**Hand-over after the customer visit: robot vacuum and mop with a self-emptying docking station**

The customer makes components for household appliances and wants a finished product of its own. It has its own lines and toolroom, so the design should give them work. What it can't make must be ordinary catalogue goods. It plans 50,000 sets a year, for flats with hard floors and a few rugs.

The robot vacuums and wipes in one pass, maps the rooms (also in the dark), and returns by itself to be emptied and charged.

**Robot**
- At most 360 mm across without soft bristles, and 110 mm high.
- 3,000 Pa suction; 40 W rated power. The customer already buys 14.4 V packs and stays with that voltage.
- 45 minutes at rated power, recharged within 6 hours.
- Suction track at least 120 mm wide, wiped track at least 230 mm.
- Carries 0.35 kg of dust and water: at least 0.28 l of dust and 0.2 l of water.
- Drives at 0.25 m/s or more, and crosses door bars 10 mm high.
- The user may take the mop off by hand before rugs are cleaned.

**Station**
- At most 230 mm wide, 210 mm deep and 290 mm high, with everything that stands out from it. It stands loose against a wall.
- Stores at least five full loads of dust.
- 230 V, through the customer's stock mains cord with an IEC C17 connector.

**Both**
- Together no more than 5.5 kg.
- IEC 60335-1 and 60335-2-2. The set runs unattended, with hair, grit and spilt water about.
- The user clears hair and changes filters without tools.
- Factory cost no more than €95 a set. They would rather lose a feature than pass this.

---

Positions are in mm from the floor under the robot's centre: x right, y ahead, z up.

**What the brief asks of the drives**

1. I take 2.9 kg for the robot, an estimate. With 0.35 kg aboard it weighs 3.25 × 9.81 = 32 N, at most 16 N a wheel. The hardest case is a 10 mm bar. A 65 mm tyre then has a lever of √(32.5² − 22.5²) = 23.5 mm, so it needs up to 16 × 0.0235 = 0.38 N m.
2. 40 W for 45 minutes is 30 Wh. Four 18650 cells at 14.4 V and 2.6 Ah hold 37 Wh.

**Seeing in the dark, under 110 mm**

3. A camera needs light, so a turning laser ranger maps the rooms. Its beam runs at z 85.5, above the lid at 81, and its fixed guard ends at 97. Three guard posts leave about 333° open.
4. The turret stands at y 60. At the centre its base, at z 66, would run into the suction duct, which reaches z 74.

**One box for dust and water**

5. A separate lift-out dust bin would fit within 360 mm, but it adds a hatch, a latch and seals. The cost aim decides for one box that slides out at the back, with 0.32 l for dust and 0.23 l for water. It is clear PC, so the levels show.
6. Silicone flaps close the box's two ports. The robot's blower opens the front one; the station's fan opens both.
7. The full box hangs behind the axle: 0.35 × 9.81 × 95 = 326 N mm. A 172 g steel bar over the caster gives back 0.172 × 9.81 × 127 = 214 N mm. Moving the axle back would also help, but it already lies 10 mm behind the centre, and a round robot should turn nearly within its own outline.

**Wheels that keep their grip**

8. A gearmotor in line with the axle would run into the roller's hood. So the motor lies on the arm's pivot, 50.5 mm ahead, and the arm is the gearbox. It drops 30°, or 24 mm at the axle.
9. Four stages give 60.75:1. At 92% a stage, 5 mN m becomes 0.22 N m, or 6.7 N at the tyre. At 500°/s the robot drives at 0.28 m/s.
10. The bridges limit each motor to 0.6 A. At 0.5 A it would give 0.35 N m, too little for the bar's 0.38; at 0.6 A it gives 0.35 × 0.6 / 0.5 = 0.42 N m. The last pinion's teeth then carry 39 N, about 39 / (5 × 0.8 × 0.3) = 33 MPa. The third pinion's are finer: they carry 0.42 / (2.25 × 0.92 × 0.009) = 22.5 N, about 22.5 / (3 × 0.5 × 0.3) = 50 MPa. At full stall they would see 2.5 times that.
11. A 10 N spring pulls the arm down. With rated drive the arm stays on its stop while the wheel carries more than (230 + 6.7 × 40) / 50.5 = 9.9 N.
12. The steel axle runs in a sintered bush. Where it leaves the bush it bends by 16 × 11.5 = 184 N mm, or 9 MPa.

**Brushes and mop on uneven floors**

13. The mouth is 140 × 35 mm. The roller's housing pivots from 3° down to 6° up and rides on skids, so the brush follows the floor. A 385-size motor gives 0.049 N m through 7.2:1, or 2.4 N at the blades. Current shows a jam.
14. One side brush serves, for cost. Its 39:1 train gives 0.03 N m, or 0.4 N at the tips, and shares its pinion and cluster gears with the wheels.
15. Spinning mops need a motor and gears. A fixed pad 262 mm wide, pressed 0.8 mm onto the floor and wetted by a small pump, costs less.
16. The ranger turns on one 6804 bearing. Its belt drive of about 5:1 turns 0.7 mN m into 3 mN m.

**A station without a ramp**

17. A ramp to the suction mouth would reach 127 mm under the robot, in front of a body 150 mm deep: 277 mm, against 210 allowed. So the robot reverses up to a rubber mouth and two sprung contacts, which push back by at most 2.1 N each. Docking and emptying are to be tested.
18. Side by side, with the bag on edge, bag and fan take 107 + 92 + 6 = 205 mm of the 230 before any gaps. Height is easier to spare, so the 2 l bag stands above the fan.
19. The fan can pull 18 kPa, which is about 520 N on the lid. Ten ribs share it: about 52 × 144 / 8 = 940 N mm each, or 13 MPa in the ABS.
20. Without a bag its switch stays open, and the fan doesn't start.

**Materials and making at 50,000 a year**

- Shells, ducts and covers: injection moulded, mostly with 2.5 mm walls on the robot and 3 mm on the station. They need draft, rounded roots and few slides. V0 grades enclose the battery and the mains parts. The station's front panel is of V0 PC, in a grade that must also let the infrared beams through, which is to be tested.
- Arm cases: glass-filled PA6, for stiff gear centres. Gears: acetal and PA6, with the teeth in one mould half.
- Tyres and roller blades: moulded onto their cores, so neither is glued.
- Bellows, flaps, keypad and station mouth: pressed and cured in hot moulds.
- Axles and caster stem: cold headed. Nose weight: sawn bar. Contacts: stamped. Springs: coiled.
- Foam seals and mop cloth: die cut; only the dust lid's seal is bought tape.
- Bought: motors, blower, station fan, battery, ranger, sensors, pump, HEPA filter, bag, mains module, C18 inlet, bearings and screws. Ranger, bag and filter have yet to be matched to catalogue goods.

**Leads and hoses**

- Harnesses run above the wheel wells, with slack at the arms and the roller housing.
- A six-way spring connector feeds the box, so it pulls out without a plug.
- Leads to the upper frame, battery and station sole lie in loops and are plugged in while these stand open.
- Two hoses join tank, pump and mop nozzle inside the box.

**Assembly**

1. Build the wheel modules, brush drive, roller drive, ranger and box.
2. Put the wheel modules into the chassis from below; add their covers and springs.
3. Add switches, sensors, caster, nose weight, brush drive, roller drive, bellows and blower.
4. Screw down the main board and plug in the leads.
5. Slide in the box. Fit the top with ranger, keys and lid, then the bumper.
6. From below, add battery, hatch, roller, guard, side brush and mop.
7. In the station, fit panel and inlet into the base, close it with the loaded sole, then add bin, bag dock, bag and lid.

**Service**

- By hand: box, filter, roller, side brush, mop, bag and the station's clean-out plug.
- With a screwdriver: the battery, behind four screws.

**Check against the brief**

| Target | Verdict |
|---|---|
| Robot 360 across, 110 high | Met: 321 and 97 mm |
| Station 230 × 210 × 290 | Met with the lid shut and no cord: 206 × 183 × 258 mm, from hinge to contacts. About 36 mm of the depth is left behind the inlet for the cord's connector; to be tested |
| 5.5 kg | Met by estimate: 4.9 kg |
| 3,000 Pa | The blower's rating, with no reserve for leaks and the flap; at the mouth, to be tested. If it falls short, a stronger blower is needed |
| 14.4 V, 40 W, 45 min | Time met on paper: 37 Wh / 40 W = 56 min. The 40 W isn't shown: at rated load the blower's 25 W and 12 W at the roller and wheel motors' shafts leave 3 W for losses and electronics, so the draw must be worked out |
| Recharge in 6 h | 2.6 Ah / 0.6 A = 4.3 h plus the tapering end; to be tested |
| Tracks 120 and 230 mm | Met: 140 mm, and 255 mm of cloth inside the pad's binding |
| 0.35 kg; 0.28 l and 0.2 l | Volumes met: 0.32 and 0.23 l; caster grip with a full box to be tested |
| 0.25 m/s | Met: 0.28 m/s |
| 10 mm bars | Clearance missed: the belly lies just 10 mm up and the side brush's hub 9, so both must be raised. Torque from a standstill: up to 0.38 N m needed with a full box, 0.42 available, a margin that hangs on estimated mass and gear losses. The crossing itself is to be tested, with and without a run-up and with the fixed mop dragging over the bar. The third pinion's teeth see 50 MPa and acetal yields at about 65 MPa, so their life is to be tested, and also whether the tyres grip the bar's edge, which takes a friction coefficient of 23.5 / 22.5 = 1.04; if they slip, they need a coarser tread or a larger diameter |
| Five loads | Met by volume: 1.8 l inside the bag / 0.32 = 5.6; suction with a nearly full bag to be tested |
| C17 cord | Met: it fits the C18 inlet |
| Hair and filters without tools | Met at the roller, side brush and filters; missed at the caster, where hair must be picked out in place, since its axle is pressed in. The axle must snap into the fork from below instead, so that the roller comes out by hand. Under the axle's ends the fork has only a 1.8 mm slot between stiff sides, too narrow for the 3 mm axle, so lips have to be worked out that spring open for a hand and yet hold when a door bar pushes at axle height; their hold is then to be tested. The model below still has the pressed axle, which must be changed before it is released |
| IEC 60335 | To be tested. How spilt water and grit stay out of the mains supply, 12 mm above the floor, must be worked out first |
| €95 | Not costed; the single box, fixed mop, single side brush and shared gears serve it. It must be costed before release, and a feature dropped if it's over |

Weak spots that stay open:
- The caster's roller meets a 10 mm bar at axle height, so its rounded fork must slide up; if it sticks, the roller must grow.
- The mop doesn't lift, and wets a rug unless it is taken off, as the brief allows.
- The turret has no bump switch, so the robot can wedge under a low edge. It needs one, unless the customer agrees to go without.
- Fully open, the station's lid reaches about 35 mm behind its hinge, so the station is pulled forward for a new bag; the customer has yet to be asked.

design.py (build123d, millimetres) builds the pieces and their assembly, and ends with product, the parts list, where each made piece names the folder of its shop programs. Its other words: bodies: what moves as one, the first standing still; joins: how the copies of a body hold; joints: a tree, each at 0 in the pose drawn; stops: copies that meet at the end of a range; couples: gears, screws, belts and cables; followers: pushed along until they touch; rolls: how it runs on the floor; springs: their two ends; cables: drawn only; order: each copy with the way it comes from, and how far; show: about six seconds of the product at work; along: threaded on before the wire is fixed; bends: pressed aside as the other moves; limbs: a latch, tab or flap that bends as part of its piece; yearly: how many are made in a year; spec: the ratings, loads, sizes and flows of such a product; drives: what moves each axis; tools: tool points with their payload. Part 1 of 5:

FILE: design.py
"""Lidar robot vacuum and mop with its self-emptying station. z is up, +y is ahead, +x is the robot's right."""
import math
from functools import cache

from build123d import *


# Mouldings
WALL, THIN = 2.5, 1.6
DRAFT, RIB_DRAFT = 1.0, 0.6
SHUT_OFF = 4  # lean of an edge along which the mould's halves close on each other
COVE, ROOT_COVE, THIN_COVE, RIB_COVE = 1.2, 1.0, 0.8, 0.6  # inside corners: between walls, at their roots, of thin walls and of low ribs
GATE_RELIEF = 0.7  # room for a gate's vestige
PLAY, GRIP, LAND = 0.3, 0.08, 2.5  # running play; interference and undrafted length of a press fit
PIN_GRIP, GLUE = 0.02, 0.1  # interference of a thin steel pin in a moulding; play of a glued seat
SIDES = (1, -1)  # right, left

# Thread-forming screws: thread, pilot, clearance hole, boss
SCREW, PILOT, CLEAR, BOSS = 2.6, 2.05, 2.9, 5.6
SMALL_SCREW, SMALL_PILOT, SMALL_CLEAR, SMALL_BOSS = 2.2, 1.7, 2.5, 4.6

# Underside
BELLY_Z, EDGE_Z = 10, 17
FLAT_R, RAMP_R, RIM_R = 95, 140, 147.5
RIM_WALL, RIB_END = 2.7, 0.5
DISH_Z, DISH_R = 19, 29
PAD_BLANK, ROLLER_SCOOP = (26, 57, 103, 125), (85, 95, -37, -27)
HATCH = (-15, 67, 14, 93.5)
HATCH_SCREWS = [(37.5, 82), (-8, 82), (54.5, 20.5), (-2.5, 20.5)]
COVER = (69, 135.5, 20.3, 65.5)
COVER_SCREWS = [(131, 57.5), (76, 59.5), (88, 24.8)]
TOWERS = [(64.5, 110), (-64.5, 110), (71.5, 18), (-89, 16), (141.5, -7.5), (-141.5, -7.5), (122, -80), (-122, -80)]
TOWER_Z = 65
CLIFFS = [(0, 146), (76, 147.5), (-76, 147.5)]  # bearing from ahead, radius
CLIFF_SIZE, CLIFF_WINDOW = (20, 7), (18, 5)
EYE_Z, EYE_WIDTH = 44, 26  # seat of the infrared receivers
FLOOR_RIBS = [(-66, 66, -3, -1.4, 6), (-41, -39, 16, 140, 32), (-71, -12, 39, 41, 32), (-90, -20, 19.5, 21.5, 22), (-93.5, -86, 18.5, 27, 6), (-93.5, -89, 18.5, 24.5, 46), (-71, -13, 71, 73, 32), (-76, -17, 99, 101, 22),
              (-67, -65, 54, 106, 32), (12, 14, 67.5, 96, 22), (24, 62, 111.5, 113.5, 22), (108, 142, -63, -61, 32), (-142, -108, -63, -61, 45)]  # x, y, height
BATTERY_LEAD, MOTOR_LEAD = (-2, 36), (77.5, 40.5)  # holes in the wells' roofs
SPEAKER_AT, SPEAKER_D, SPEAKER_Z = (43.5, 96), 23, 24
DRAIN_AT, DRAIN_D = (142, 17), 2.5
NOSE_WEIGHT, NOSE_WEIGHT_Y, NOSE_WEIGHT_SCREWS = (76, 30, 10), 117, [(31, 2), (-31, 2)]  # keeps the caster down under a full box
NOSE_WEIGHT_BORE, NOSE_WEIGHT_HOLE = 10, 3

# Upper frame, lid and keys
SHELL_R, DECK_R = 158, 152
DECK_Z, DECK_TOP, RIM_TOP, LID_TOP = 74.5, 76.5, 78.5, 81
LID_R, LID_WALL = 147, 3
SHELL_END = (-31.5, -9)  # y of the shell's slanted ends, below and above
VENTS, VENT_Z, VENT_PITCH, VENT_HIGH, VENT_Y = 6, 35, 6.2, 2.6, (-78, -37)
DOT_PITCH, DOT_D, DOT_FIELD, DOT_LEAST, DOT_DEPTH = 5.4, 4.1, 92, 0.9, 0.2
CLIPS, CLIP_R, CLIP_Z = [(0, -45), (0, 45), (90, -10), (90, 55), (270, 10), (270, -55)], 130, 69.5
KEYS_AT, KEYS_SIZE = (80.4, 65.3), (44, 20)
KEY_SWITCHES, KEY_LAMPS = [(-9.5, 5), (9.5, 5)], [(-5.3, -5), (0, -5), (5.3, -5)]
KEY_SWITCH_H, KEY_GAP = 2.5, 0.3  # the switches' height, and the air under a plunger
KEY_BOARD, KEY_BOARD_Z, KEY_SCREWS, KEY_SOCKET = (62, 24), 70, [(-27, 0), (27, 0)], (-16, -7)

# Bumper
BUMPER_Y, BUMPER_R, SKIRT_R, LIP_R = 1, 158.6, 160, 150.5
STRIP_Z, BUMPER_Z, SKIRT_Z = 16, 18, 27
BUMPER_END = (-21.5, 0.5)  # y of its slanted ends, below and above
BUMPER_TRAVEL = 3.5
STRIP_SCREWS, STRIP_SCREW_R, BUMPER_BOSS_Z = (10, 31, 57, 86, -10, -31, -57, -86), 156, 26.5
GUIDE_AT, GUIDE_D, GUIDE_VEE, BUMPER_SWAY = (152, -7), 3, 55, 1.8  # two pegs centre it in V seats, and let it give sideways
BUMPER_SPRING_X, BUMPER_SPRING_Y, BUMPER_SPRING_Z = 45, (133.5, 148.5), 34
SPRING_CRADLE = [(-4.9, -2.2), (4.9, -2.2), (4.9, 4), (2.6, 4.7), (2.6, -0.2), (-2.6, -0.2), (-2.6, 6.2), (-4.9, 6.9)]
BUMP_BEARING, BUMP_SWITCH_R, BUMP_SWITCH_Z, PUSHER_R = 58, 146, 30, 153.95  # slanted, so that a knock from ahead or aside trips them
WINDOW_Z, PANE = (37, 65), 1.3
FRONT_WINDOW = 54
SIDE_WINDOW = (97, 1, 14, 110)  # y of its corners: lower front, lower rear, upper rear, upper front

# Drive wheels; trains are (module, pinion, wheel) from the motor on
TRACK, TYRE_D, TYRE_W, TREAD_BLOCKS, RIM_D = 211, 65, 17, 18, 54
AXLE_Y, AXLE_Z, AXLE_D, AXLE_L = -10, TYRE_D / 2, 6, 31
PIVOT_Y, PIVOT_Z, ARM_X, ARM_DROP = 40.5, 40, 115, 30
ARM_DEPTH, ARM_NOSE_R, ARM_TAIL_R = 18, 12.5, 14
SLEEVE_D, SLEEVE_L, SLEEVE_DRAFT, SLEEVE_PLAY = 28, 22, 0.7, 0.2
HORN_LEAN, HORN_R, HORN_T, HOOK_R, HOOK_EYE = 15, 27, 4, 23, 1.6
WELL_Z, TYRE_WELL_Z, SADDLES_X = 56, 67, (96, 111)
ARM_SPRING_X, ARM_SPRING_Y, DROP_SWITCH_X = 122, -12, 132
WHEEL_TRAIN = [(0.5, 12, 36), (0.5, 12, 36), (0.5, 12, 36), (0.8, 12, 27)]
GEAR_FACE, GEAR_STEP, LAST_FACE, GEAR_PIN, GEAR_PLAY = 3, 3.3, 5, 2, 0.15
SHIFT, BACKLASH = 0.3, 0.16  # in modules
MOTOR_D, MOTOR_SCREWS = 24.4, 17

# Caster
CASTER_Y, CASTER_WELL_D, CASTER_WELL_Z = 116, 47, 34
CASTER_R, CASTER_TRAIL, CASTER_D, CASTER_W = 21.5, 7.5, 20, 22
STEM_D, STEM_Z, STEM_L, CASTER_BOSS_Z = 4, 24, 22, 43

# Side brush
BRUSH_AT, BRUSH_R, BRUSH_ANGLE, BRUSH_ARMS = (98, 84), 77, 86, 3
BRUSH_HUB_D, BRUSH_HUB_Z, BRUSH_ARM_R, BRUSH_DROOP = 23, 9, 25, 20
BRUSH_TRAIN = [(0.5, 12, 36), (0.5, 12, 36), (0.5, 12, 52)]
BRUSH_BOX_Z, BRUSH_BOX_H, BRUSH_BOX_TURN = 24, 14, 120
BRUSH_EARS = [(31, 7), (-15.5, 15.5)]

# Main roller
ROLLER_Y, ROLLER_D, ROLLER_HALF, CORE_D, CHEVRON = -31, 40, 68, 22, 4
ROLLER_Z = ROLLER_D / 2
ROLLER_TILT, BRISTLE_PRESS = 13, 0.8  # it tilts so far to come off its dog; the floor bends its bristles so far
HOOD_HALF, HOOD_R, HOOD_FOOT, HOOD_PLATE = 70, 21.5, 4.6, 3
FLOAT_PIVOT, FLOAT_ANGLE, FLOAT_SCREW_X, FLOAT_SCREW_Z = (6, 17), 6, 88, 19.5
FLOAT_PIN, FLOAT_DROP, REST_PEG = 5, 3, (-56, 20)  # it rides on the floor, and hangs so many degrees lower on its pegs
ROLLER_TRAIN, ROLLER_TRAIN_SLOPE = [(0.7, 12, 45), (1.0, 13, 25)], 38
ROLLER_COVER_SCREWS = [(-29.5, 48.5), (-9.5, 11.3)]
GUARD, GUARD_Z, MOUTH = (84.5, -65.5, -5.5), 3, (70, -47.5, -12.5)
GUARD_LATCH_X, GUARD_LATCH_W, GUARD_NOTCH = 45.5, 18, (28, -60)
GUARD_PARTING = GUARD_Z + 0.8
GUARD_LATCH_T, GUARD_LATCH_TOP, GUARD_CATCH_Y, GUARD_CATCH_Z = 1.3, 18.5, -64.1, 9
THROAT, THROAT_Z, THROAT_Y, THROAT_BEAD = (54, 17), 28.5, -58, (1.2, 1)

# Battery, main board and blower
BATTERY_AT, BATTERY_SIZE, CELL_D = (25.5, 46.5), (70, 37, 37), 18.5
BATTERY_ROOF, BATTERY_RIB_X = 50, 18
BOARD_AT, BOARD_SIZE, BOARD_Z, BOARD_T = (0, 90), (116, 76), 55, 1.6
BOARD_SCREWS, BOARD_CORNER = [(-53, 57), (53, 76), (-42, 123), (42, 123)], 3
SOCKETS = {  # on the board: x, y, turn
    "battery": (50, -24.5, 0), "blower": (35, -34, 0), "keys": (41.5, -7.5, 0), "speaker": (53.5, -6.5, 90), "right drop": (53, 0.5, 90), "side brush": (53, 9, 90), "right wheel": (53, 22.6, 90),
    "box": (-53, -21.8, 90), "roller": (-53, -9.9, 90), "lidar": (-53, 3.3, 90), "left wheel": (-53, 21.3, 90),
    "left drop": (-33, 33, 0), "left cliff": (-24, 33, 0), "left bump": (-15, 33, 0), "front cliff": (-6, 33, 0), "front eye": (4, 33, 0), "right bump": (13, 33, 0),
    "right eye": (22, 33, 0), "right cliff": (32, 33, 0)}
BLOWER_AT, BLOWER_TURN, BLOWER_Z, BLOWER_H = (36, -21), -10, 48, 17.5
BLOWER_POSTS, BLOWER_BOSSES = [(12, 6), (58, 7)], [(-26, 3), (26, 0)]
OUTLET_Y, OUTLET_X, OUTLET_W, EYE_D = -25, 34, 16, 26
DUCT_X, DUCT_Y, DUCT_W, DUCT_SILL = 20, -64.6, 68, 62.5
AIR_WINDOW, AIR_WINDOW_Z = (65, 7), 67.5  # in the bay's wall, between box and duct
GASKET_T, GASKET_GAP, THROAT_SEAL = 4, 2.75, (62, 26.5)  # foam on the bay's wall, free and squeezed; its opening round the throat

# Lidar
LIDAR_AT, LIDAR_TURN = (0, 60), 205
TURRET_D, TURRET_TOP, TURRET_BAND, TURRET_DISC, TURRET_HOLE, TURRET_POST = 68, 97, 90, 59, 74, 8.6
LIDAR_Z, LIDAR_EAR_R, LIDAR_EAR_Z, LIDAR_MOTOR_X = 66, 41, 69.5, 52
LIDAR_BEARING, BEARING_EDGE, LIDAR_BEARING_Z = (20, 32, 7), 0.3, 69  # 6804
BELT_Z, BELT_D, BELT_R = 71.5, 2, (25, 5)
HEAD_D, HEAD_Z, HEAD_TOP, BEAM_Z = 58, 79, 93.3, 85.5
RANGER_SCREWS = [(-20.3, 0), (20.3, 0)]

# Dust and water box
BAY_X, BAY_Y, BAY_END, BAY_WALL = 109, -69.5, -107.5, 2.7
BOX_X, BOX_Y, BOX_R, BOX_BACK, BOX_Z, BOX_TOP = 108.4, -71.5, 149, -145, 11, 70
BAY_TOP, BOX_WALL, BOX_PARTITIONS = 73, 2.4, (-30, -90.5)
TANK_BULGE = (-5, -131, -98)  # between the two ports, so that the emptying air sweeps the dust; 0.23 l of water, 0.32 l of dust
FILTER_AT, FILTER_SIZE, FILTER_Z = (38, -98), (74, 42, 12), 50
COVER_PEGS, PEG_D, PEG_SLEEVE = [(-19.5, -84), (82.5, -92)], 6.5, (9, 6, 6)
PORT, PORT_Z, FLAP_PEG_X, FLAP_PEG_Z = (50, 14), 31, 18, 11.5
FILL_AT, PUMP_AT, PUMP_D, LINK_AT, LINK_SIZE = (-62, -100), (-98.5, -92), 12, (-98.5, 52), (6, 20)
RECEIVER_X, RECEIVER_Z, RECEIVER_Y, RECEIVER_SIZE = 21, 64, -151.2, (6, 7, 3)  # the pair that it reverses by
DUST_SEAL, DUST_SEAL_GAP = (2, 6), 1.4  # foam tape of this thickness and height, in this gap
CONTACT_X, CONTACT_Z, STRIP_SIZE, STRIP_T = 52, 59, (20, 10), 0.3
LATCH_W, LATCH_Z, LATCH_TRAVEL, BOX_OUT = 24, 52, 3, 90
MOP, MOP_NOTCH, MOP_T, MOP_PEGS = (131, -45.5, 159), (88, -70), 4, [(-70, -112), (70, -112)]
MOP_PRESS, MOP_BINDING, DRIP_HOLES = 0.8, 3.5, [(x, -92) for x in (-75, -25, 25, 75)]  # the holder presses the pile so far onto the floor

# Station: origin on the floor under the middle of its lower front, +y toward the robot
STATION_AT, DOCKED_Y = (0, -440), -175
STATION_HALF, STATION_BACK, STATION_BROW, STATION_WALL, STATION_DRAFT = 103, -142, 8, 3, 0.5
SOLE_Z, BROW_Z, SEAM_Z, BIN_TOP, STATION_TOP = 2, 105, 124, 251, 258
PANEL, BEACON, PRISM_X, PRISM_OUT = (85, 40, 104.5), (71, 103), (38, 78), 8
MOUTH_SIZE, MOUTH_BORE, MOUTH_Z, MOUTH_OUT = (76, 32), (62, 17), 33, 22.6
POST_SIZE, POST_SLEEVE, POST_OUT, POST_TRAVEL = (8, 18), 18, 29, 5
LAMP_Z = 114
GRILLE, GRILLE_PITCH, GRILLE_D = (-118, 30, 10, 11), 6.2, 3  # rear column, lowest row, columns, rows
SOLE_SCREWS, SOLE_TOWER_Z = [(90, -42), (-90, -42), (86, -128), (-86, -128)], 94
BIN_CORNERS, BIN_RING_R, BIN_SEAL, BIN_SEAL_GAP = [(72, -15), (-72, -15), (72, -122), (-72, -122)], 41, (74, 57, 6), 4.4
FAN_AT, FAN_D, FAN_Z, FAN_H = (30, -84), 92, 12, 86
FAN_FOOT, FAN_CUP_WALL, FAN_COLLAR, FAN_COLLAR_Z, FAN_RIBS = (56, 40, 12), 3.5, (98, 10), 79, (25, 155, 270)  # the foot has two flats
RISER_AT, RISER_D, RISER_TOP, CHUTE_Z, CHUTE_W, CLEAN_OUT_D = (-66, -56), 32, 145, (22, 44), 56, 26
HINGE_AT, HINGE_X, HINGE_PIN, LID_OPEN = (-146.2, 243), 55, (3, 35), 98
HINGE_R, HINGE_W, HINGE_CHEEK, HINGE_TAIL = 3.2, 24, 5, 8.1
LID_SEAL, LID_SEAL_GAP, LID_SKIRT_Z = (5, 6), 3.7, 244.7  # foam of this width and height, in this gap
BAG_SIZE, BAG_AT, BAG_Z = (134, 136, 107), (30.5, -67), 135
BAG_CARD, BAG_CARD_Z, BAG_PORT_D, BAG_PORT_Z, BAG_DUCT, BAG_DUCT_TOP = (56, 57, 3), 184, 28, 210, 39, 230
DOCK_BOARD, DOCK_BOARD_AT, DOCK_SCREWS = (76, 40), (-17, 80), [(-33, 0), (33, 0)]
BEAM_X, BEAM_SLIT, BEAM_HOOD, POST_CAP_SCREWS = 18, 2, (59, 13), 21
DOCK_SOCKETS = {"supply": (-22, -14, 0), "contacts": (18, -14, 0), "lamp": (8, 15, 0), "bag": (-8, 15, 0)}
SUPPLY_AT, SUPPLY_SIZE, INLET_AT = (-46, -108), (54, 40, 28), (-48, 56)
INLET_CUT, INLET_PINS = (27.5, 20), 14  # cut-out and pin spacing of IEC 60320 C18


# Sketches and features that the pieces share

def at_bearing(bearing, r, y=0):
    """The point at radius r, so many degrees to the right of ahead."""
    return r * math.sin(math.radians(bearing)), y + r * math.cos(math.radians(bearing))


def step_from(point, length, angle):
    return point[0] + length * math.cos(math.radians(angle)), point[1] + length * math.sin(math.radians(angle))


def facing(bearing, y=0):
    """A frame whose +y points along that bearing."""
    return Pos(0, y) * Rot(0, 0, -bearing)


def both_sides(points):
    return [(side * x, y) for side in SIDES for x, y in points]


def disc(d, *places):
    with BuildSketch() as sketch:
        with Locations(*(places or [(0, 0)])):
            Circle(d / 2)
    return sketch.sketch


def oblong(width, height, *places, r=0):
    with BuildSketch() as sketch:
        with Locations(*(places or [(0, 0)])):
            if 2 * r >= min(width, height):
                SlotOverall(max(width, height), min(width, height), rotation=90 * (height > width))
            elif r:
                RectangleRounded(width, height, r)
            else:
                Rectangle(width, height)
    return sketch.sketch


def rect(x0, x1, y0, y1, r=0):
    return oblong(abs(x1 - x0), abs(y1 - y0), ((x0 + x1) / 2, (y0 + y1) / 2), r=r)


def hexagon(across_flats):
    with BuildSketch() as sketch:
        RegularPolygon(across_flats / 2, 6, major_radius=False)
    return sketch.sketch


def rounded(outline, *corners):
    """The outline with the corner nearest each (x, y, radius) rounded."""
    with BuildSketch() as sketch:
        add(outline)
        for x, y, r in corners:
            fillet(sketch.vertices().sort_by_distance((x, y, 0))[0], r)
    return sketch.sketch


def poly(*points):
    """A polygon; a third number rounds that corner."""
    flat = [p[:2] for p in points]
    clockwise = sum(a[0] * b[1] - b[0] * a[1] for a, b in zip(flat, flat[1:] + flat[:1])) < 0
    with BuildSketch() as sketch:
        Polygon(*(flat[::-1] if clockwise else flat), align=None)
    return rounded(sketch.sketch, *(p for p in points if len(p) == 3))


def belted(*circles, grow=0):
    """The outline of a belt round circles (x, y, radius), given anticlockwise."""
    rings = [((x, y), r + grow) for x, y, r in circles]
    pairs = list(zip(rings, rings[1:] + rings[:1]))
    normals = [math.degrees(math.atan2(b[1] - a[1], b[0] - a[0]) - math.acos((ra - rb) / math.dist(a, b))) for (a, ra), (b, rb) in pairs]
    with BuildSketch() as sketch:
        with BuildLine():
            for ((a, ra), (b, rb)), before, after in zip(pairs, normals[-1:] + normals, normals):
                ThreePointArc(*(step_from(a, ra, before + (after - before) % 360 * k) for k in (0, 0.5, 1)))
                Line(step_from(a, ra, after), step_from(b, rb, after))
        make_face()
    return sketch.sketch


def wedge(first, last, r=250):
    """The sector between two bearings."""
    return poly((0, 0), *(at_bearing(first + (last - first) * k / 3, r) for k in range(4)))


def edges_at(edges, level, on=Plane.XY):
    """Those that lie so far from the plane."""
    return [edge for edge in edges if all(abs(on.to_local_coords(edge @ k).Z - level) < 0.001 for k in (0, 0.5, 1))]


def upright(edge):
    return abs((edge % 0.5).Z) > 0.9


def corners(part, hollow=True):
    """Its sharp inside edges, or its sharp outside ones."""
    meeting = {}
    for face in part.faces():
        for edge in face.edges():
            if edge.length > 0.001:
                meeting.setdefault(edge, []).append(face.normal_at(edge @ 0.5))
    return [edge for edge, normals in meeting.items() if normals[0].cross(normals[-1]).dot(edge % 0.5) * (-1 if hollow else 1) > 0.3]


def tapered(sketch, start, end, draft=DRAFT, on=Plane.XY, r=0):
    """The sketch, true to size at start, extruded to end; it narrows on the way by the draft, and r rounds its edges at the end."""
    way = on.z_dir * math.copysign(1, end - start)
    solids = extrude(on.offset(start) * sketch, abs(end - start), dir=way, mode=Mode.PRIVATE).solids()
    if draft:
        neutral = Plane(on.offset(start).origin, z_dir=way)
        solids = [s.draft([f for f in s.faces() if abs(f.normal_at().dot(way)) < 0.01], neutral, draft) for s in solids]
    if r:
        solids = [s.fillet(r, edges_at(s.edges(), end, on)) for s in solids]
    return Part(solids)


def pad(sketch, start, end, draft=DRAFT, on=Plane.XY, r=0):
    add(tapered(sketch, start, end, draft, on, r))


def pocket(sketch, mouth, floor, draft=DRAFT, on=Plane.XY, r=0):
    add(tapered(sketch, mouth, floor, draft, on, r), mode=Mode.SUBTRACT)


def bore(d, mouth, floor, *places, on=Plane.XY):
    pocket(disc(d, *places), mouth, floor, 0, on)


def seat(d, mouth, floor, *places, land=LAND, grip=GRIP):
    """A bore that grips a part of that diameter on its last stretch, and opens toward the mouth."""
    bore(d - grip, mouth, floor, *places)
    pocket(disc(d - grip, *places), floor + math.copysign(land, mouth - floor), mouth, -0.7)


def crush_ribs(d, mouth, floor, at=(0, 0)):
    """Four ribs that hold a part of that diameter square in its seat."""
    pad(Pos(*at) * ((disc(d + 1) - disc(d - GRIP)) & (oblong(2 * d, 1) + oblong(1, 2 * d))), floor, mouth, 0)


def lead_in(d, mouth, way, *places, size=0.4, on=Plane.XY):
    """Chamfers the mouth of a bore that runs that way (1 or -1) from it."""
    pocket(disc(d + 2 * size, *places), mouth, mouth + way * (size + 0.1), 45, on)


def spun(*profile, at=(0, 0)):
    """The profile (radius, z) revolved about an upright axis."""
    return Pos(*at) * revolve(Plane.XZ * poly(*profile), Axis.Z, mode=Mode.PRIVATE)


def screw_posts(places, foot, top, depth=9, boss=BOSS, pilot=PILOT):
    way = math.copysign(1, top - foot)
    pad(disc(boss + 2 * abs(top - foot) * slope(RIB_DRAFT), *places), foot, top, RIB_DRAFT)
    pocket(disc(pilot + 0.08, *places), top, top - way * depth, RIB_DRAFT)
    lead_in(pilot + 0.08, top, -way, *places, size=0.3)


def slope(angle):
    return math.tan(math.radians(angle))


def mirrored(part, about=Plane.YZ):
    with BuildPart() as other_hand:
        add(mirror(part, about, mode=Mode.PRIVATE))
    return other_hand.part


ALONG_X = Plane.YZ  # sketches in (y, z), offsets in x
ALONG_Y = Plane((0, 0, 0), x_dir=(-1, 0, 0), z_dir=(0, 1, 0))  # sketches in (-x, z), offsets in y


def gear_outline(module, teeth, shift):
    """20 degree involute teeth, the first on +x."""
    pitch, pressure = module * teeth / 2, math.radians(20)
    base, root, tip = pitch * math.cos(pressure), pitch + module * (shift - 1.25), pitch + module * (shift + 1)
    half = (math.pi / 2 + 2 * shift * math.tan(pressure) - BACKLASH / 2) / teeth + math.tan(pressure) - pressure

    def flank(r, tooth, hand):
        roll = math.acos(min(base / r, 1))
        return step_from((0, 0), r, 360 * tooth / teeth + hand * math.degrees(half - math.tan(roll) + roll))

    start = base if base > root + 0.1 * module else root
    radii = (start, (start + tip) / 2, tip)
    edges = []
    for k in range(teeth):
        edges += [Edge.make_three_point_arc(*(flank(r, k, hand) for r in radii)) for hand in SIDES]
        edges += [Edge.make_line(flank(tip, k, -1), flank(tip, k, 1)), Edge.make_line(flank(root, k, 1), flank(root, k + 1, -1))]
        edges += [Edge.make_line(flank(root, k, hand), flank(start, k, hand)) for hand in SIDES if start > root]
    return Sketch([Face(Wire(edges))])


def centre_distance(stage):
    return stage[0] * (stage[1] + stage[2]) / 2


def tip_radius(stage):
    return stage[0] * (stage[2] / 2 + 1 - SHIFT)


def reduction(train):
    return math.prod(wheel / pinion for _, pinion, wheel in train)


def heading(a, b):
    return math.degrees(math.atan2(b[1] - a[1], b[0] - a[0]))


def knee(a, reach_a, b, reach_b):
    """The point at these distances from a and b, to the left of the way from a to b."""
    span = math.dist(a, b)
    return step_from(a, reach_a, heading(a, b) + math.degrees(math.acos((reach_a ** 2 + span ** 2 - reach_b ** 2) / (2 * reach_a * span))))


def in_mesh(train, centres):
    """The angle of each shaft at which its teeth lie in the next one's gaps, with the output at 0."""
    angles = [0]
    for (_, pinion, wheel), driver, driven in reversed(list(zip(train, centres, centres[1:]))):
        line = heading(driven, driver)
        angles.insert(0, line + 180 - (angles[0] - line) * wheel / pinion + 180 / pinion)
    return angles


# Places that follow from the sizes. An arm's frame has its origin on the pivot, x ahead, y up and z outboard.
ARM_AXLE = (AXLE_Y - PIVOT_Y, AXLE_Z - PIVOT_Z)
ARM_SLOPE = heading((0, 0), ARM_AXLE)
ARM_SHAFTS = [(0, 0), step_from((0, 0), centre_distance(WHEEL_TRAIN[0]), ARM_SLOPE + 5)]
ARM_SHAFTS += [step_from(ARM_SHAFTS[1], centre_distance(WHEEL_TRAIN[1]), ARM_SLOPE - 5)]
ARM_SHAFTS += [knee(ARM_SHAFTS[2], centre_distance(WHEEL_TRAIN[2]), ARM_AXLE, centre_distance(WHEEL_TRAIN[3])), ARM_AXLE]
ARM_SCREWS = [step_from((0, 0), -8.8, ARM_SLOPE), step_from(step_from((0, 0), 38.5, ARM_SLOPE), 10.2, ARM_SLOPE - 90)]
ARM_MOTOR_SCREWS = [step_from((0, 0), side * MOTOR_SCREWS / 2, ARM_SLOPE + 90) for side in SIDES]
ARM_LEVELS = [THIN + 0.6 + k * GEAR_STEP for k in range(4)]
ARM_HOOK = step_from(step_from((PIVOT_Y, PIVOT_Z), HOOK_R, 90 - HORN_LEAN), HORN_T / 2 + 0.8, 180 - HORN_LEAN)

BRUSH_SHAFTS = [(centre_distance(BRUSH_TRAIN[2]), 0), (0, 0)]
BRUSH_SHAFTS.insert(0, step_from(BRUSH_SHAFTS[0], centre_distance(BRUSH_TRAIN[1]), 100))
BRUSH_SHAFTS.insert(0, step_from(BRUSH_SHAFTS[0], centre_distance(BRUSH_TRAIN[0]), 135))
BRUSH_MOTOR_SCREWS = [step_from(BRUSH_SHAFTS[0], side * MOTOR_SCREWS / 2, 45) for side in SIDES]
BRUSH_LEVELS = [BRUSH_BOX_H - 1 - k * GEAR_STEP for k in range(3)]  # upper face of each wheel
BRUSH_BOX = Pos(*BRUSH_AT, BRUSH_BOX_Z) * Rot(0, 0, BRUSH_BOX_TURN)

ROLLER_AXIS = (ROLLER_Y, ROLLER_Z)
ROLLER_SHAFTS = [step_from(ROLLER_AXIS, sum(map(centre_distance, ROLLER_TRAIN[k:])), ROLLER_TRAIN_SLOPE) for k in range(3)]
ROLLER_MOTOR_SCREWS = [step_from(ROLLER_SHAFTS[0], side * 8, ROLLER_TRAIN_SLOPE + 90) for side in SIDES]
PLATE_X = -HOOD_HALF - HOOD_PLATE

LIDAR = Pos(*LIDAR_AT) * Rot(0, 0, LIDAR_TURN)
LIDAR_EARS = [step_from((0, 0), LIDAR_EAR_R, 45 + 90 * k) for k in range(4)]
BLOWER = Pos(*BLOWER_AT, BLOWER_Z) * Rot(0, 0, BLOWER_TURN)
BAY_FACE = Pos(0, BAY_Y + 0.1, BELLY_Z) * Rot(-RIB_DRAFT, 0, 0) * Pos(0, 0, -BELLY_Z)
THROAT_SEAT = BAY_FACE * Plane((0, 0, THROAT_Z + 0.7), x_dir=(1, 0, 0), z_dir=(0, -1, 0)).location


def placed(frame, points):
    return [tuple((frame * Pos(*p)).position)[:2] for p in points]


def horn_back(z):
    """y of the horn's rear face at height z, with the wheel dropped."""
    return PIVOT_Y - (z - PIVOT_Z) * slope(ARM_DROP - HORN_LEAN) - HORN_T / 2 / math.cos(math.radians(ARM_DROP - HORN_LEAN))


SWITCH_T, SWITCH_PITCH = 5.8, 6.5
DROP_SWITCH_AT = (DROP_SWITCH_X, horn_back(WELL_Z + WALL + 4.5) - 6.1, WELL_Z + WALL)
BUMP_SWITCHES = [facing(side * BUMP_BEARING) * Pos(0, BUMP_SWITCH_R, BUMP_SWITCH_Z) for side in SIDES]
NOSE_WEIGHT_PLACE = Pos(0, NOSE_WEIGHT_Y, CASTER_WELL_Z + WALL)


# Chassis and its covers

def dishes(lift):
    """The hollows round the side brush and its blank, raised by lift."""
    return [spun((0, DISH_Z + lift), (17, DISH_Z + lift, 14), (DISH_R, BELLY_Z - 1 + lift), (0, BELLY_Z - 1 + lift), at=place) for place in both_sides([BRUSH_AT])]


@cache
def belly(lift=0):
    """All that lies above the underside, raised by lift."""
    with BuildPart() as above:
        add(spun((0, BELLY_Z + lift), (FLAT_R, BELLY_Z + lift), (RAMP_R, EDGE_Z + lift), (330, EDGE_Z + lift), (330, 150), (0, 150)))
        add(dishes(lift), mode=Mode.SUBTRACT)
    return above.part


def skin(outline, low, high):
    """The layer of the underside within an outline."""
    return (tapered(outline, 5, 30, 0) & belly(low)) - belly(high)


def over_belly(point):
    return point.Z - BELLY_Z - (min(max(math.hypot(point.X, point.Y), FLAT_R), RAMP_R) - FLAT_R) * (EDGE_Z - BELLY_Z) / (RAMP_R - FLAT_R)


def seat_z(x, y):
    """Where the sunk head of a cover's screw bears."""
    return round(BELLY_Z + max(math.hypot(x, y) - FLAT_R, 0) * (EDGE_Z - BELLY_Z) / (RAMP_R - FLAT_R) + 2.4, 1)


def sunk_seats(places):
    for place in places:
        z = seat_z(*place)
        add(tapered(disc(8, place), z - 3.5, z + THIN) & belly(0.5))
        pocket(disc(5.6, place), z - 4, z)
        bore(CLEAR, z, z + THIN, place)


def hatch_outline(grow=0):
    x0, x1, y0, y1 = HATCH
    return rect(x0 - grow, x1 + grow, y0 - grow, y1 + grow, 2 + grow) & disc(2 * (FLAT_R - 0.5 + grow)) - disc(CASTER_WELL_D + 5 - 2 * min(grow, PLAY), (0, CASTER_Y))


def cover_outline(grow=0):
    x0, x1, y0, y1 = COVER
    plate = poly((x0 - grow, y0 - grow, 10 + grow), (x1 + grow, y0 - grow), (x1 + grow, y1 + grow), (x0 - grow, y1 + grow, 10 + grow))
    return plate & disc(2 * (RIM_R - 1.6 + min(grow, 1)))


@cache
def wheel_well(grow=0):
    """The room of the right wheel, its arm and its motor."""
    inner = (TRACK - TYRE_W) / 2 - 2.5
    with BuildPart() as well:
        pad(rect(inner - grow, ARM_X + 1.5 + grow, AXLE_Y - 34 - grow, PIVOT_Y - 12 + grow, 3 + grow), BELLY_Z - 1, TYRE_WELL_Z + grow, r=COVE + grow)
        pad(poly((inner - 2.5 - grow, PIVOT_Y - 15.5 - grow), (ARM_X - 1 - grow, PIVOT_Y - 15.5 - grow), (ARM_X - 1 - grow, AXLE_Y - 16 - grow),
                 (COVER[1] + 0.3 + grow, AXLE_Y - 16 - grow, 2 + grow), (COVER[1] + 0.3 + grow, PIVOT_Y + 14 + grow, 3 + grow),
                 (ARM_X + 3 + grow, PIVOT_Y + 14 + grow), (ARM_X + grow, PIVOT_Y + 15.5 + grow), (COVER[0] + 3 - grow, PIVOT_Y + 15.5 + grow, 2 + grow),
                 (COVER[0] + 3 - grow, PIVOT_Y - 12.8 - grow, 2 + grow), (inner - 2.5 - grow, PIVOT_Y - 12.8 - grow)), BELLY_Z - 1, WELL_Z + grow, r=0 if grow else COVE)
    return well.part


def saddle_bore():
    """Tapered as the sleeve is."""
    return tapered(disc(SLEEVE_D + SLEEVE_PLAY, (PIVOT_Y, PIVOT_Z)), ARM_X, 85, SLEEVE_DRAFT, ALONG_X)


def switch_pins(frame, draft=0):
    add(frame * tapered(disc(2 - GLUE, (-SWITCH_PITCH / 2, 0), (SWITCH_PITCH / 2, 0)), 0, SWITCH_T, draft))


def hanging_rib(middle, half, foot, draft):
    """Section of a rib under a well's roof, with its root rounded."""
    flank = [(half + 2 * ROOT_COVE, WELL_Z + 0.5), (half + 2 * ROOT_COVE, WELL_Z), (half, WELL_Z, ROOT_COVE), (half - (WELL_Z - foot) * slope(draft), foot)]
    return poly(*((middle + side * u, *rest) for side in SIDES for u, *rest in flank[::side]))


@cache
def right_wheel_fittings():
    """What the chassis carries in and on the right well: saddles, travel stop, spring post and switch pins."""
    with BuildPart() as fittings:
        for x in SADDLES_X:
            pad(hanging_rib(-x, 1.3, PIVOT_Z - 3, RIB_DRAFT), PIVOT_Y - 12, PIVOT_Y + 15.8, 0, ALONG_Y)
            pad(rect(x - 1.55, x + 1.55, PIVOT_Y - 17.5, PIVOT_Y - 11.5), TYRE_WELL_Z + 0.5, PIVOT_Z - 3, RIB_DRAFT)  # takes the spring's pull
        add(saddle_bore(), mode=Mode.SUBTRACT)
        for x in SADDLES_X:
            across_saddle = SLEEVE_D + SLEEVE_PLAY - 2 * (ARM_X - x - 1.6) * slope(SLEEVE_DRAFT)
            pocket(oblong(5, across_saddle, (x, PIVOT_Y)), PIVOT_Z, PIVOT_Z - 4, -DRAFT)
        pad(hanging_rib(AXLE_Y, 1.4, AXLE_Z + ARM_TAIL_R + 0.22, DRAFT), ARM_X + 3, COVER[1], 0, ALONG_X)
        roof, flank = WELL_Z + WALL, lambda z: (z - BELLY_Z + 1) * slope(DRAFT) - ARM_X - 1.5 - WALL  # a cove where the tyre's well rises from the roof
        pad(poly((flank(roof) - 2, roof), (flank(roof), roof, ROOT_COVE), (flank(roof + 2), roof + 2), (flank(roof) + 1, roof - 1)), AXLE_Y - 17.5, PIVOT_Y - 15.5, 0, ALONG_Y)
        post = (ARM_SPRING_X, ARM_SPRING_Y - 2)  # the spring's hook goes round it, and the deck keeps it on
        pad(disc(7, post), WELL_Z + 1, ARM_HOOK[1] - 3.2)
        pad(disc(4.05, post), WELL_Z + 1, DECK_Z - PLAY, RIB_DRAFT)
        switch_pins(Pos(*DROP_SWITCH_AT))
    return fittings.part


CLIFF_FRAMES = [facing(bearing) * Pos(0, r) for bearing, r in CLIFFS]
SUNK_SCREWS = HATCH_SCREWS + both_sides(COVER_SCREWS)


def battery_bay(grow=0):
    return oblong(BATTERY_SIZE[0] + 3 + 2 * grow, BATTERY_SIZE[1] + 3 + 2 * grow, BATTERY_AT, r=2 + grow)


def battery_room():
    """Two ribs on each long side centre the pack."""
    ribs = oblong(2, 4, *[(BATTERY_AT[0] + i * BATTERY_RIB_X, BATTERY_AT[1] + j * (BATTERY_SIZE[1] / 2 + 2)) for i in SIDES for j in SIDES])
    return tapered(battery_bay(), BELLY_Z - 1, BATTERY_ROOF, r=COVE) - tapered(ribs, BATTERY_ROOF, BELLY_Z + 3 * WALL, RIB_DRAFT)


def link_hole():
    return oblong(LINK_SIZE[0] + GLUE, LINK_SIZE[1] + GLUE, (-LINK_AT[0], LINK_AT[1]))


def floor_slab(lift):
    """All that lies under the floor's upper face, with its creases blended."""
    return spun((0, 5), (200, 5), (200, EDGE_Z + lift), (RAMP_R, EDGE_Z + lift, 20), (FLAT_R, BELLY_Z + lift, 20), (0, BELLY_Z + lift))


def blended(walls):
    """The walls with the joints and the ends that rise from the floor rounded."""
    for r, hollow in [(COVE, True), (RIB_END, False)]:
        if rising := [edge for edge in corners(walls, hollow) if upright(edge) and edge.bounding_box().min.Z < BELLY_Z + 0.5]:
            walls = walls.fillet(r, rising)
    return walls


def rooted(walls, lift):
    """The walls on a slab of floor, with their roots rounded."""
    with BuildPart() as standing:
        add(floor_slab(lift))
        pocket(rect(-BAY_X - BAY_WALL / 2, BAY_X + BAY_WALL / 2, -200, BAY_Y + BAY_WALL / 2), 0, 30, 0)
        add(walls)
        fillet([edge for edge in corners(standing.part) if abs(over_belly(edge @ 0.5) - lift) < 0.1], ROOT_COVE)
    return standing.part


def chassis_walls():
    """Box bay, wells, towers, the speaker's seat and ribs"""
    bay = BAY_X + BAY_WALL + 0.1
    with BuildPart() as walls:
        pad(rect(-bay, bay, BAY_Y + 0.1, BAY_Y + BAY_WALL), BELLY_Z, DECK_Z, RIB_DRAFT)
        for side in SIDES:
            pad(rect(side * (BAY_X + 0.1), side * bay, BAY_END, BAY_Y + BAY_WALL), BELLY_Z, BOX_TOP - 0.1, RIB_DRAFT)
        add([wheel_well(WALL), mirrored(wheel_well(WALL))])
        pad(battery_bay(WALL), BELLY_Z, BATTERY_ROOF + WALL, r=COVE + WALL)
        pad(disc(CASTER_WELL_D + 2 * WALL, (0, CASTER_Y)), BELLY_Z, CASTER_WELL_Z + WALL, r=COVE + WALL)
        r, roof = STEM_D / 2 + 2.4, CASTER_WELL_Z + WALL  # the stem's boss
        add(spun((0, roof - 1), (r + 1, roof - 1), (r + 1, roof), (r, roof, RIB_END), (r - 0.1, CASTER_BOSS_Z), (0, CASTER_BOSS_Z), at=(0, CASTER_Y)))
        pad(disc(10.4, *TOWERS), BELLY_Z, TOWER_Z, RIB_DRAFT)
        pad(disc(SPEAKER_D + 3.4, SPEAKER_AT) - disc(SPEAKER_D - 1.8, SPEAKER_AT), BELLY_Z, SPEAKER_Z + 3)
        bore(SPEAKER_D + 0.1, SPEAKER_Z + 3, SPEAKER_Z, SPEAKER_AT)
        for x0, x1, y0, y1, high in FLOOR_RIBS:
            pad(rect(x0, x1, y0, y1), BELLY_Z, BELLY_Z + high, RIB_DRAFT)
    return [blended(solid) for solid in walls.solids()]


def rim_outside(z):
    return RIM_R - 0.2 - (z - EDGE_Z) * slope(RIB_DRAFT)


def chassis_floor():
    """The floor with its walls, its rim and the ledges behind the covers, before the underside is shaped."""
    plan = (disc(2 * RIM_R) + (disc(2 * (SHELL_R - WALL - PLAY)) & rect(-200, 200, -200, SHELL_END[0]))) - rect(-BAY_X, BAY_X, -200, BAY_Y, COVE)
    within = lambda outline, top=100: tapered(outline, BELLY_Z - 2, top, 0)
    top, inside = EDGE_Z + WALL, lambda z: 2 * rim_outside(EDGE_Z) - RIM_WALL - rim_outside(z)
    rim = spun((rim_outside(EDGE_Z), EDGE_Z), (rim_outside(DECK_Z), DECK_Z), (inside(DECK_Z), DECK_Z), (inside(top), top, COVE), (inside(EDGE_Z) - 2, top), (inside(EDGE_Z) - 2, EDGE_Z))
    well, battery = (rooted(walls, 2 * WALL) for walls in (blended(wheel_well(WALL).solid()), tapered(battery_bay(WALL), BELLY_Z, 20)))
    with BuildPart() as floor:
        add(rooted(chassis_walls(), WALL))
        add(dishes(WALL))
        add(rim & tapered(rect(-200, 200, SHELL_END[0] - 2, 200), EDGE_Z, DECK_Z, RIB_DRAFT))
        add(within(plan), mode=Mode.INTERSECT)
        ledge = (well + dishes(2 * WALL)) & within(cover_outline(WALL), 30)
        add([ledge, mirrored(ledge), battery & within(hatch_outline(WALL))])
    return floor.part


def chassis_edge():
    """The holders of the cliff sensors, and lugs that keep the bumper down, stop it and take its knocks from ahead and aside."""
    pushed_in = disc(2 * (SKIRT_R - 3), (0, BUMPER_Y - BUMPER_TRAVEL))
    low, top, root = BUMPER_Z + PLAY, BUMPER_Z + PLAY + 2.2, RIM_R - 1.5
    ledge = spun((root, low), (SKIRT_R, low), (SKIRT_R, top), (rim_outside(top), top, ROOT_COVE), (rim_outside(top + 2), top + 2), (root, top + 2))
    with BuildPart() as edge:
        for frame in CLIFF_FRAMES:
            pad(frame * oblong(CLIFF_SIZE[0] + 3, CLIFF_SIZE[1] + 3, r=2), EDGE_Z, EDGE_Z + 10)
        for start, end, reach in [(15, 26, pushed_in), (36, 41, pushed_in), (62, 70, pushed_in), (89.5, 99, disc(2 * DECK_R + 7.2))]:
            add(ledge & tapered(reach & (wedge(start, end) + wedge(-start, -end)), EDGE_Z, SKIRT_Z, 0))
    return edge.part


def chassis_posts():
    """Posts and seats"""
    rest = step_from(FLOAT_PIVOT, math.dist(FLOAT_PIVOT, REST_PEG), heading(FLOAT_PIVOT, REST_PEG) + FLOAT_DROP)[1]
    with BuildPart() as posts:
        screw_posts(BOARD_SCREWS, BELLY_Z, BOARD_Z, 22)
        screw_posts(BLOWER_POSTS, BELLY_Z, BLOWER_Z, 22)
        screw_posts(placed(BRUSH_BOX, BRUSH_EARS), BELLY_Z, BRUSH_BOX_Z + BRUSH_BOX_H - WALL, 14)
        screw_posts(both_sides([(FLOAT_SCREW_X, FLOAT_PIVOT[0])]), BELLY_Z, FLOAT_SCREW_Z, 8)
        pad(oblong(5, 7, *both_sides([(GUARD[0] + 3.7, REST_PEG[0])])), BELLY_Z, rest - FLOAT_PIN / 2, 0)
        pad(disc(14, BRUSH_AT), DISH_Z, BRUSH_BOX_Z - 1.5, 0)
        add([tapered(disc(d, place), BELLY_Z, seat_z(*place) + high) for place in SUNK_SCREWS for d, high in [(11.4, THIN + WALL), (BOSS + 0.3, 10.5)]])
        screw_posts(placed(NOSE_WEIGHT_PLACE, NOSE_WEIGHT_SCREWS), BELLY_Z, CASTER_WELL_Z + WALL, 14)
        for side in SIDES:
            pad(poly(*((side * (BUMPER_SPRING_X + u), BUMPER_SPRING_Y[0] + v) for u, v in SPRING_CRADLE)), BELLY_Z + 5, BUMPER_SPRING_Z + 4, RIB_DRAFT)
    return posts.part

def chassis_recesses():
    with BuildPart() as recesses:
        recess = skin(cover_outline(PLAY), -1, WALL + 0.1)
        add([recess, mirrored(recess), skin(hatch_outline(PLAY), -1, WALL)])
        add([tapered(disc(d, place), seat_z(*place) - 3, seat_z(*place) + high, 0) for place in SUNK_SCREWS for d, high in [(8.5, THIN), (PILOT, 9)]])
        x0, x1, y0, y1 = PAD_BLANK
        for side in SIDES:  # blank fields for contact pads, in troughs that run out ahead
            add([skin(rect(side * x0, side * x1, y0, RAMP_R + 5, 5) & disc(2 * RAMP_R - 2), -1, 0.4), skin(rect(side * (x0 + 1), side * (x1 - 1), y0 + 1, y1, 4), -1, 0.8)])
        pad(rect(*ROLLER_SCOOP), BELLY_Z - 0.1, BELLY_Z + 0.9, 35)  # for a fingertip under the roller's cap
        for frame in CLIFF_FRAMES:
            pad(frame * oblong(CLIFF_WINDOW[0] + 3, CLIFF_WINDOW[1] + 3, r=3), EDGE_Z - 0.1, EDGE_Z + 0.5, 0)
    return recesses.part


def guide_window():
    """The room of the bumper's right peg: a V ahead, which the springs seat it in, and open to the outside behind."""
    (x, y), r = GUIDE_AT, GUIDE_D / 2 + 0.02
    apex, half, rear = y + r / math.sin(math.radians(GUIDE_VEE)), r + BUMPER_SWAY, y - r - BUMPER_TRAVEL - 0.5
    return poly((x, apex, 0.8), (x - half, apex - half / slope(GUIDE_VEE)), (x - half, rear, 1), (x + 5, rear), (x + 5, apex - 5 / slope(GUIDE_VEE)))


def chassis_openings():
    with BuildPart() as openings:
        pad(rect(-GUARD[0] - 1, GUARD[0] + 1, BAY_Y + BAY_WALL + 0.1, GUARD[2] + 1.2, 2), BELLY_Z - 1, BELLY_Z + 2 * WALL, 0)
        pad(disc(7, *TOWERS), BELLY_Z - 1, TOWER_Z - WALL, RIB_DRAFT)
        pad(disc(CLEAR, *TOWERS), TOWER_Z - WALL, TOWER_Z, 0)
        pad(disc(STEM_D + 0.15, (0, CASTER_Y)), CASTER_WELL_Z, CASTER_BOSS_Z, 0)
        pad(disc(9, SPEAKER_AT, BRUSH_AT), BELLY_Z, SPEAKER_Z, 0)
        pad(disc(DRAIN_D, *both_sides([DRAIN_AT])), EDGE_Z - 1, EDGE_Z + WALL + COVE, 0)
        pad(oblong(12, 7, BATTERY_LEAD, r=2), BATTERY_ROOF - 1, BATTERY_ROOF + WALL, 0)
        pad(oblong(*AIR_WINDOW, (-DUCT_X, AIR_WINDOW_Z), r=1), BAY_Y - 1, BAY_Y + 4, 0, ALONG_Y)
        pad(oblong(THROAT[0] + 5.6, THROAT[1] + 5.6, (0, THROAT_Z), r=6.8), BAY_Y - 1, BAY_Y + 4, 0, ALONG_Y)
        pad(link_hole(), BAY_Y - 1, BAY_Y + 4, 0, ALONG_Y)
    with BuildPart() as notches:
        for frame, (bearing, _) in zip(CLIFF_FRAMES, CLIFFS):
            pad(frame * oblong(*CLIFF_WINDOW, r=2), EDGE_Z - 1, EDGE_Z + WALL, 0)
            pad(frame * oblong(CLIFF_SIZE[0] + GLUE, CLIFF_SIZE[1] + GLUE, r=1), EDGE_Z + WALL, DECK_Z + 1, -RIB_DRAFT)
            if bearing >= 0:
                pad(frame * oblong(EYE_WIDTH, 7), EYE_Z, DECK_Z + 1, -RIB_DRAFT)
    with BuildPart() as slots:  # on the right side
        pad(guide_window(), BUMPER_Z, BUMPER_Z + 3, 0)
        pad(oblong(5.8, 9, (BUMPER_SPRING_X, BUMPER_SPRING_Y[0] + 5)), BUMPER_SPRING_Z - 2.7, DECK_Z + 1, -RIB_DRAFT)
        pad(facing(BUMP_BEARING) * oblong(14, 8, (0, BUMP_SWITCH_R)), BUMP_SWITCH_Z, DECK_Z + 1, -RIB_DRAFT)
        pad(rect(ARM_X - 0.5, COVER[1] - 1.3, horn_back(WELL_Z + WALL), PIVOT_Y + 10), WELL_Z - COVE, WELL_Z + WALL, 0)
        pad(oblong(7, 14, MOTOR_LEAD, r=2), WELL_Z - 1, WELL_Z + WALL, 0)
    return [openings.part, notches.part, slots.part, mirrored(slots.part)]


def make_chassis():
    with BuildPart() as chassis:
        add(chassis_floor() & belly())
        add([chassis_posts() & belly(0.8), chassis_edge()])
        add([wheel_well(), mirrored(wheel_well()), battery_room(), tapered(disc(CASTER_WELL_D, (0, CASTER_Y)), BELLY_Z - 1, CASTER_WELL_Z, r=COVE)], mode=Mode.SUBTRACT)
        add(chassis_recesses(), mode=Mode.SUBTRACT)
        blank = tapered(disc(BRUSH_HUB_D, (-BRUSH_AT[0], BRUSH_AT[1])), DISH_Z + 0.5, DISH_Z - 1, 0)
        add([right_wheel_fittings(), mirrored(right_wheel_fittings()), blank])
        add(chassis_openings(), mode=Mode.SUBTRACT)
        for frame in BUMP_SWITCHES:
            switch_pins(frame)
    return chassis.part


def make_nose_weight():
    """Flat bar 30 x 10, with a hole for the caster's stem."""
    with BuildPart() as weight:
        pad(oblong(*NOSE_WEIGHT[:2]), 0, NOSE_WEIGHT[2], 0)
        bore(NOSE_WEIGHT_BORE, 0, NOSE_WEIGHT[2], (0, CASTER_Y - NOSE_WEIGHT_Y))
        bore(NOSE_WEIGHT_HOLE, 0, NOSE_WEIGHT[2], *NOSE_WEIGHT_SCREWS)
    return weight.part


def make_battery_hatch():
    with BuildPart() as hatch:
        pad(hatch_outline(), BELLY_Z, BELLY_Z + WALL, 0)
        sunk_seats(HATCH_SCREWS)
        pocket(rect(HATCH[0] + 4, HATCH[1] - 4, HATCH[2] + 11, HATCH[3] - 16, 1) & disc(2 * FLAT_R - 6), BELLY_Z, BELLY_Z + 0.25, 0)  # label field
        pad(oblong(BATTERY_SIZE[0] - 6, 1.2, *[(BATTERY_AT[0], BATTERY_AT[1] + side * CELL_D / 2) for side in SIDES]), BELLY_Z + WALL, BATTERY_ROOF - BATTERY_SIZE[2], 0)
    return hatch.part


@cache
def make_right_wheel_cover():
    with BuildPart() as cover:
        opening = poly((94.5, 10), (140, 10), (140, 43), (ARM_X - 1, 43, 1.5), (ARM_X - 1, 34.5), (94.5, 34.5, 3))
        breach = disc(4.6, step_from(COVER_SCREWS[0], 3, math.degrees(math.atan2(*COVER_SCREWS[0][::-1]))))  # the outer screw's seat runs out to the edge
        add(skin(cover_outline() - opening - breach, 0, WALL))
        sunk_seats(COVER_SCREWS)
        for x in SADDLES_X:
            add(tapered(rect(x - 1.3, x + 1.3, PIVOT_Y - 5.5, PIVOT_Y + 12), BELLY_Z, PIVOT_Z - 7, RIB_DRAFT) & belly(1))
        for y, end in [(PIVOT_Y - 4.5, SADDLES_X[1]), (PIVOT_Y + 9, COVER[1] - 3)]:  # ribs that tie the saddles to the screws
            add(tapered(rect(COVER[0] + 6, end, y - 0.8, y + 0.8), BELLY_Z, PIVOT_Z - 15, RIB_DRAFT) & belly(1))
        add(saddle_bore(), mode=Mode.SUBTRACT)
    return cover.part


def make_left_wheel_cover():
    return mirrored(make_right_wheel_cover())


# Upper frame, lid and keys

def shell_radius(z):
    return SHELL_R - (z - EDGE_Z) * slope(DRAFT)


def behind(end, foot):
    """All that lies behind the slanted gap's edge."""
    return tapered(poly((end[0], 0), (end[0], foot + 2), (end[1], DECK_TOP - 0.5), (end[1], 100), (-200, 100), (-200, 0)), -200, 200, 0, ALONG_X)


def radial(bearing, y=0):
    """Sketches in (along the wall to the left, z), offsets outward."""
    return Plane(facing(bearing, y) * ALONG_Y.location)


def vents():
    """Exhaust slots in the right flank; their ends follow the slanted gap."""
    lean = (SHELL_END[1] - SHELL_END[0]) / (RIM_TOP - EDGE_Z)
    places = [(sum(VENT_Y) / 2 + lean * k * VENT_PITCH, VENT_Z + k * VENT_PITCH) for k in range(VENTS)]
    return tapered(oblong(VENT_Y[1] - VENT_Y[0], VENT_HIGH + 0.3, *places, r=2), SHELL_R + 2, 128, 0.5, ALONG_X)


def bay_opening():
    return tapered(rect(-BAY_X - 4.5, BAY_X + 4.5, -200, -90), EDGE_Z - 1, BAY_TOP, RIB_DRAFT)


def make_upper_frame():
    lidar_ears, key_screws = placed(LIDAR, LIDAR_EARS), placed(Pos(*KEYS_AT), KEY_SCREWS)
    with BuildPart() as frame:
        # Rear shell with its raised rim, and the deck
        add(spun((SHELL_R, EDGE_Z), (shell_radius(RIM_TOP), RIM_TOP, 3), (LID_R + PLAY, RIM_TOP), (LID_R + PLAY, DECK_Z + 0.5), (LID_R + 2.3, DECK_Z + 0.5),
                 (LID_R + 2.3, DECK_TOP - 0.5), (shell_radius(DECK_TOP) - WALL, DECK_TOP - 0.5, COVE), (SHELL_R - WALL, EDGE_Z)))
        add(behind(SHELL_END, EDGE_Z), mode=Mode.INTERSECT)
        pad(disc(2 * LID_R + 4.6) + (disc(2 * DECK_R) & rect(-200, 200, SHELL_END[1] - 3, 200)), DECK_Z, DECK_TOP, 0)
        add([bay_opening(), vents()], mode=Mode.SUBTRACT)
        # Bosses and openings
        screw_posts(TOWERS, DECK_Z, TOWER_Z, 9.5)
        screw_posts(key_screws, DECK_Z, KEY_BOARD_Z + BOARD_T, 5, SMALL_BOSS, SMALL_PILOT)
        pad(disc(9.2, *lidar_ears), DECK_Z, LIDAR_EAR_Z)
        fillet([edge for edge in edges_at(corners(frame.part), DECK_Z) if math.hypot(edge.arc_center.X, edge.arc_center.Y) < LID_R - 2], RIB_COVE)
        runners = both_sides([(BAY_X + 1.5, -86)]) + [(FILTER_AT[0] + side * 25, -95) for side in SIDES]  # keep the box and its filter cover down
        pad(oblong(3.4, 26, *runners), DECK_Z, BOX_TOP + WALL + PLAY, 30)
        pocket(disc(BOSS + 0.6, *lidar_ears), DECK_TOP, LIDAR_EAR_Z)
        bore(HEAD_D + 4, DECK_Z, DECK_TOP, LIDAR_AT)
        pocket(oblong(KEYS_SIZE[0] - 2, KEYS_SIZE[1] - 1, KEYS_AT, r=8), DECK_Z, DECK_TOP, 0)
        for bearing, along in CLIPS:
            pad(facing(bearing) * oblong(11, 1.8, (along, CLIP_R + 1)), DECK_Z + 0.5, CLIP_Z, RIB_DRAFT)
            pocket(facing(bearing) * oblong(9, 3.6, (along, CLIP_R - 1)), DECK_Z, DECK_TOP, 0)
    return frame.part


def lid_dots():
    """Polished dimples on a square grid, which shrink away from the middle."""
    reach = range(-17, 18)
    grid = [(i * DOT_PITCH, j * DOT_PITCH) for i in reach for j in reach]
    dots = [(p, round(DOT_D * (1 - (math.hypot(*p) / DOT_FIELD) ** 2), 1)) for p in grid]
    keys = lambda p: abs(p[0] - KEYS_AT[0]) < KEYS_SIZE[0] / 2 + 2 and abs(p[1] - KEYS_AT[1]) < KEYS_SIZE[1] / 2 + 2
    dots = [(p, d) for p, d in dots if d >= DOT_LEAST and math.dist(p, LIDAR_AT) > (TURRET_HOLE + d) / 2 + 0.6 and not keys(p)]
    return Sketch([disc(d, p).face() for p, d in dots])


def make_lid():
    under, relieved = LID_TOP - LID_WALL, LID_TOP - WALL
    with BuildPart() as lid:
        add(spun((0, under), (LID_R - WALL, under), (LID_R - WALL, DECK_TOP), (LID_R, DECK_TOP), (LID_R - 0.1, LID_TOP, 0.8), (0, LID_TOP)))
        pad((disc(241.1) - disc(238.9)) + (disc(101.1, (0, -45)) - disc(98.9, (0, -45))), under, DECK_TOP, 0)  # ribs
        bore(TURRET_HOLE, under, LID_TOP, LIDAR_AT)
        lead_in(TURRET_HOLE, LID_TOP, -1, LIDAR_AT)
        pocket(oblong(KEYS_SIZE[0] + 0.4, KEYS_SIZE[1] + 0.4, KEYS_AT, r=11), DECK_TOP, LID_TOP, 0)
        pocket(oblong(KEYS_SIZE[0] + 7, KEYS_SIZE[1] + 7, KEYS_AT, r=14) + disc(2 * LIDAR_EAR_R + 11, LIDAR_AT), DECK_TOP, relieved, 0)
        hook = poly((-1.3, under), (0.65, under), (0.6, DECK_TOP - 0.3), (0, DECK_TOP - 0.9), (0, CLIP_Z - 0.05), (0.6, CLIP_Z - 0.05), (0.6, CLIP_Z - 0.5),
                    (-0.3, CLIP_Z - 2), (-1.1, CLIP_Z - 2))
        for bearing, along in CLIPS:
            pad(hook, along - 4, along + 4, 0, Plane(facing(bearing) * Pos(0, CLIP_R) * ALONG_X.location))
        pocket(lid_dots(), LID_TOP, LID_TOP - DOT_DEPTH, 0)
    return lid.part


def make_keypad():
    length, width = KEYS_SIZE
    with BuildPart() as keypad:
        pad(oblong(length + 6, width + 6, r=14), DECK_TOP, LID_TOP - WALL, 0)
        pad(oblong(length, width, r=11), LID_TOP - WALL, LID_TOP + 0.1, 0)
        pocket(oblong(length - 2.5, width - 2.5, r=10), DECK_TOP, LID_TOP - WALL - 0.3, 0)
        pocket(oblong(length + 1, 0.6) + rect(-0.3, 0.3, 0, width), LID_TOP + 0.1, LID_TOP - 0.5, 0)
        pad(disc(3, *KEY_SWITCHES), LID_TOP - WALL, KEY_BOARD_Z + BOARD_T + KEY_SWITCH_H + KEY_GAP)
        bore(1.6, DECK_TOP, LID_TOP + 0.1, *KEY_LAMPS)
    return keypad.part


# Bumper

def bumper_radius(z):
    return BUMPER_R - (z - SKIRT_Z) * slope(DRAFT)


def bumper_layer(outer, inner):
    """The part of the bumper's wall between two depths under its face."""
    low, high = WINDOW_Z[0] - 5, WINDOW_Z[1] + 5
    return spun(*((bumper_radius(z) - depth, z) for depth, z in [(outer, low), (outer, high), (inner, high), (inner, low)]), at=(0, BUMPER_Y))


def front_window_outline(grow=0):
    return rect(-FRONT_WINDOW / 2 - grow, FRONT_WINDOW / 2 + grow, WINDOW_Z[0] - grow, WINDOW_Z[1] + grow, 6 + grow)


def side_window_outline(grow=0):
    a, b, c, d = SIDE_WINDOW
    low, high, out = WINDOW_Z[0] - grow, WINDOW_Z[1] + grow, 1.12 * grow
    return poly((a + out - grow / 2, low, 5 + grow), (b - out - grow / 2, low, 5 + grow), (c - out + grow / 2, high, 5 + grow), (d + out + grow / 2, high, 5 + grow))


WINDOWS = [(front_window_outline, ALONG_Y), (side_window_outline, ALONG_X)]
BUMPER_BOSSES = [at_bearing(bearing, STRIP_SCREW_R, BUMPER_Y) for bearing in STRIP_SCREWS]
